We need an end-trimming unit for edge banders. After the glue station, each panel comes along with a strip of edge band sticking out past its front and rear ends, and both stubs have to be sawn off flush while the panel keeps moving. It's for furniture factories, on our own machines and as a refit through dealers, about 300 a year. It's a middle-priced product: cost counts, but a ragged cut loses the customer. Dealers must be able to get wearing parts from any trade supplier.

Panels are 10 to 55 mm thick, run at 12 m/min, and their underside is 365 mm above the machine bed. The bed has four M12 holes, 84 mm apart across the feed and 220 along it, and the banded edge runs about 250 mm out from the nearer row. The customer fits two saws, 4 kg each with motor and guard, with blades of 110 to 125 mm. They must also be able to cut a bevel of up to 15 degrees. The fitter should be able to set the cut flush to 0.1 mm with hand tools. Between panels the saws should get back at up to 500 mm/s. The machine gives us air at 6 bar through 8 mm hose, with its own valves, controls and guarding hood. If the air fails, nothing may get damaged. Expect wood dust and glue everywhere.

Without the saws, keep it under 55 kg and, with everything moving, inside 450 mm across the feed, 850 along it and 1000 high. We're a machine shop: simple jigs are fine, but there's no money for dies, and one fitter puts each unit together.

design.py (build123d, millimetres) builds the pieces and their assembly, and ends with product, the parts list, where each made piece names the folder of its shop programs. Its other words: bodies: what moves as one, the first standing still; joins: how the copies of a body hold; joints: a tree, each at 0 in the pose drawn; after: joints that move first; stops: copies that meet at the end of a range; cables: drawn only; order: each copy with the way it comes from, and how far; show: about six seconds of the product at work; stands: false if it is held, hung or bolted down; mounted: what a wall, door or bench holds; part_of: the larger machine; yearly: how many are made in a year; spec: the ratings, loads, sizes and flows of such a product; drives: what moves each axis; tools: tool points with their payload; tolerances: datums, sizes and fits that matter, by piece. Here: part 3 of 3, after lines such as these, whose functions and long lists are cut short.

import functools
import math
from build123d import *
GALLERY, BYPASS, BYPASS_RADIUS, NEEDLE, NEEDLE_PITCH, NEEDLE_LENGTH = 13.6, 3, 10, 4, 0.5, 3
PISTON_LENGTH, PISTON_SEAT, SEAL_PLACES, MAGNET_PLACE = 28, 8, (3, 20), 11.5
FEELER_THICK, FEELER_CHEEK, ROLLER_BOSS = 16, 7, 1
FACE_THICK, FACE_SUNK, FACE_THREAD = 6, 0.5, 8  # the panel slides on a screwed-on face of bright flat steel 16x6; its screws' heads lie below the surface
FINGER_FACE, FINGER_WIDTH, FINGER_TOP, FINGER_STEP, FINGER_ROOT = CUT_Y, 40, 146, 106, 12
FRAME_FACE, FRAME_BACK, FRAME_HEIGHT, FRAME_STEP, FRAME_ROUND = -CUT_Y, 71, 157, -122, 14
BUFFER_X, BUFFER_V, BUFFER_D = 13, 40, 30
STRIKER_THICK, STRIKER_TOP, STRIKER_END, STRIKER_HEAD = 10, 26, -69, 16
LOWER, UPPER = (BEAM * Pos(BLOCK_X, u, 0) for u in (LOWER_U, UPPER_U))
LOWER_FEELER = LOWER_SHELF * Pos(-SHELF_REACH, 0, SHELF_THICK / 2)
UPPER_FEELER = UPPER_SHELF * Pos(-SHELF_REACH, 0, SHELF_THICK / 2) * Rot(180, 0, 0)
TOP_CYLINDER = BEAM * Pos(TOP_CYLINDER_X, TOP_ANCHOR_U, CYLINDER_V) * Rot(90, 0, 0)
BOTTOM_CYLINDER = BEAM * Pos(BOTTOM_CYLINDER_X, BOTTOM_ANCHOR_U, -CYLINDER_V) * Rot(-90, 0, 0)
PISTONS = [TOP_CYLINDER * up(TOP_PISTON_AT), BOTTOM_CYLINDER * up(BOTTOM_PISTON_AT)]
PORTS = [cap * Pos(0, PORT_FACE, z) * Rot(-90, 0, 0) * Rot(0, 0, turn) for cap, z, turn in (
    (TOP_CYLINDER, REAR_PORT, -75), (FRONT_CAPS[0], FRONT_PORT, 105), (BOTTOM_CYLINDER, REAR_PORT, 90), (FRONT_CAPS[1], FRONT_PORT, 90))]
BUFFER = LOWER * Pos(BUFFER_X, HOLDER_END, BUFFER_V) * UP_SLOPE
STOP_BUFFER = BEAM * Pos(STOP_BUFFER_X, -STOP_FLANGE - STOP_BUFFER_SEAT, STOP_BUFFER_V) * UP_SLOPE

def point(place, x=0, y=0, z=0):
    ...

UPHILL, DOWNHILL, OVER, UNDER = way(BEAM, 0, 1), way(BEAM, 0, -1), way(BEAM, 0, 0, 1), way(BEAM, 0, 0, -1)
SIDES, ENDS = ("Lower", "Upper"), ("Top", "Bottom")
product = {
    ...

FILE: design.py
    "spec": {
        "grams": 47000,
        # A feeler is rated for 550 N. With the lower cylinder held at 4 bar the panel pushes with about 385 N, the face sliding at a friction of 0.56; at 6 bar it would be about 675 N.
        # The cushions bring a carriage onto its buffer with 650 N; stops and anchors are rated for a blow with the cushion's needle left open.
        "loads": [*[{"in": f"{end} barrel-1", "bar": 6} for end in ENDS],
                  {"on": "Lower feeler-1", "newtons": 550, "way": [0, -1, 0], "at": point(LOWER_FEELER, FEELER_THICK / 2, FINGER_FACE - FACE_THICK, FINGER_STEP)},
                  {"on": "Upper feeler-1", "newtons": 550, "way": [0, 1, 0], "at": point(UPPER_FEELER, FEELER_THICK / 2, FRAME_FACE + FACE_THICK, FRAME_STEP)},
                  {"on": "Stop bracket-1", "newtons": 1700, "way": DOWNHILL, "at": point(STOP_BUFFER)},
                  {"on": "Bottom anchor bolt-1", "newtons": 1700, "way": DOWNHILL, "at": point(BOTTOM_CYLINDER)},
                  {"on": "Top anchor bolt-1", "newtons": 1300, "way": UPHILL, "at": point(TOP_CYLINDER)},
                  {"on": "Buffer holder-1", "newtons": 1300, "way": DOWNHILL, "at": point(BUFFER)},
                  {"on": "Striker-1", "newtons": 1300, "way": UPHILL, "at": point(UPPER, BUFFER_X, STRIKER_END, BUFFER_V)}],
        # Air goes from each flow control's socket into the room on its side of the piston.
        "flows": [{"of": "air", "bar": 6, "in": point(socket, 20, 0, 11.5), "out": point(piston, -BYPASS_RADIUS, 0, z), "bore": 3}
                  for socket, (piston, z) in zip(PORTS, [(p, z) for p in PISTONS for z in (-2, PISTON_LENGTH + 2)])],
    },
}
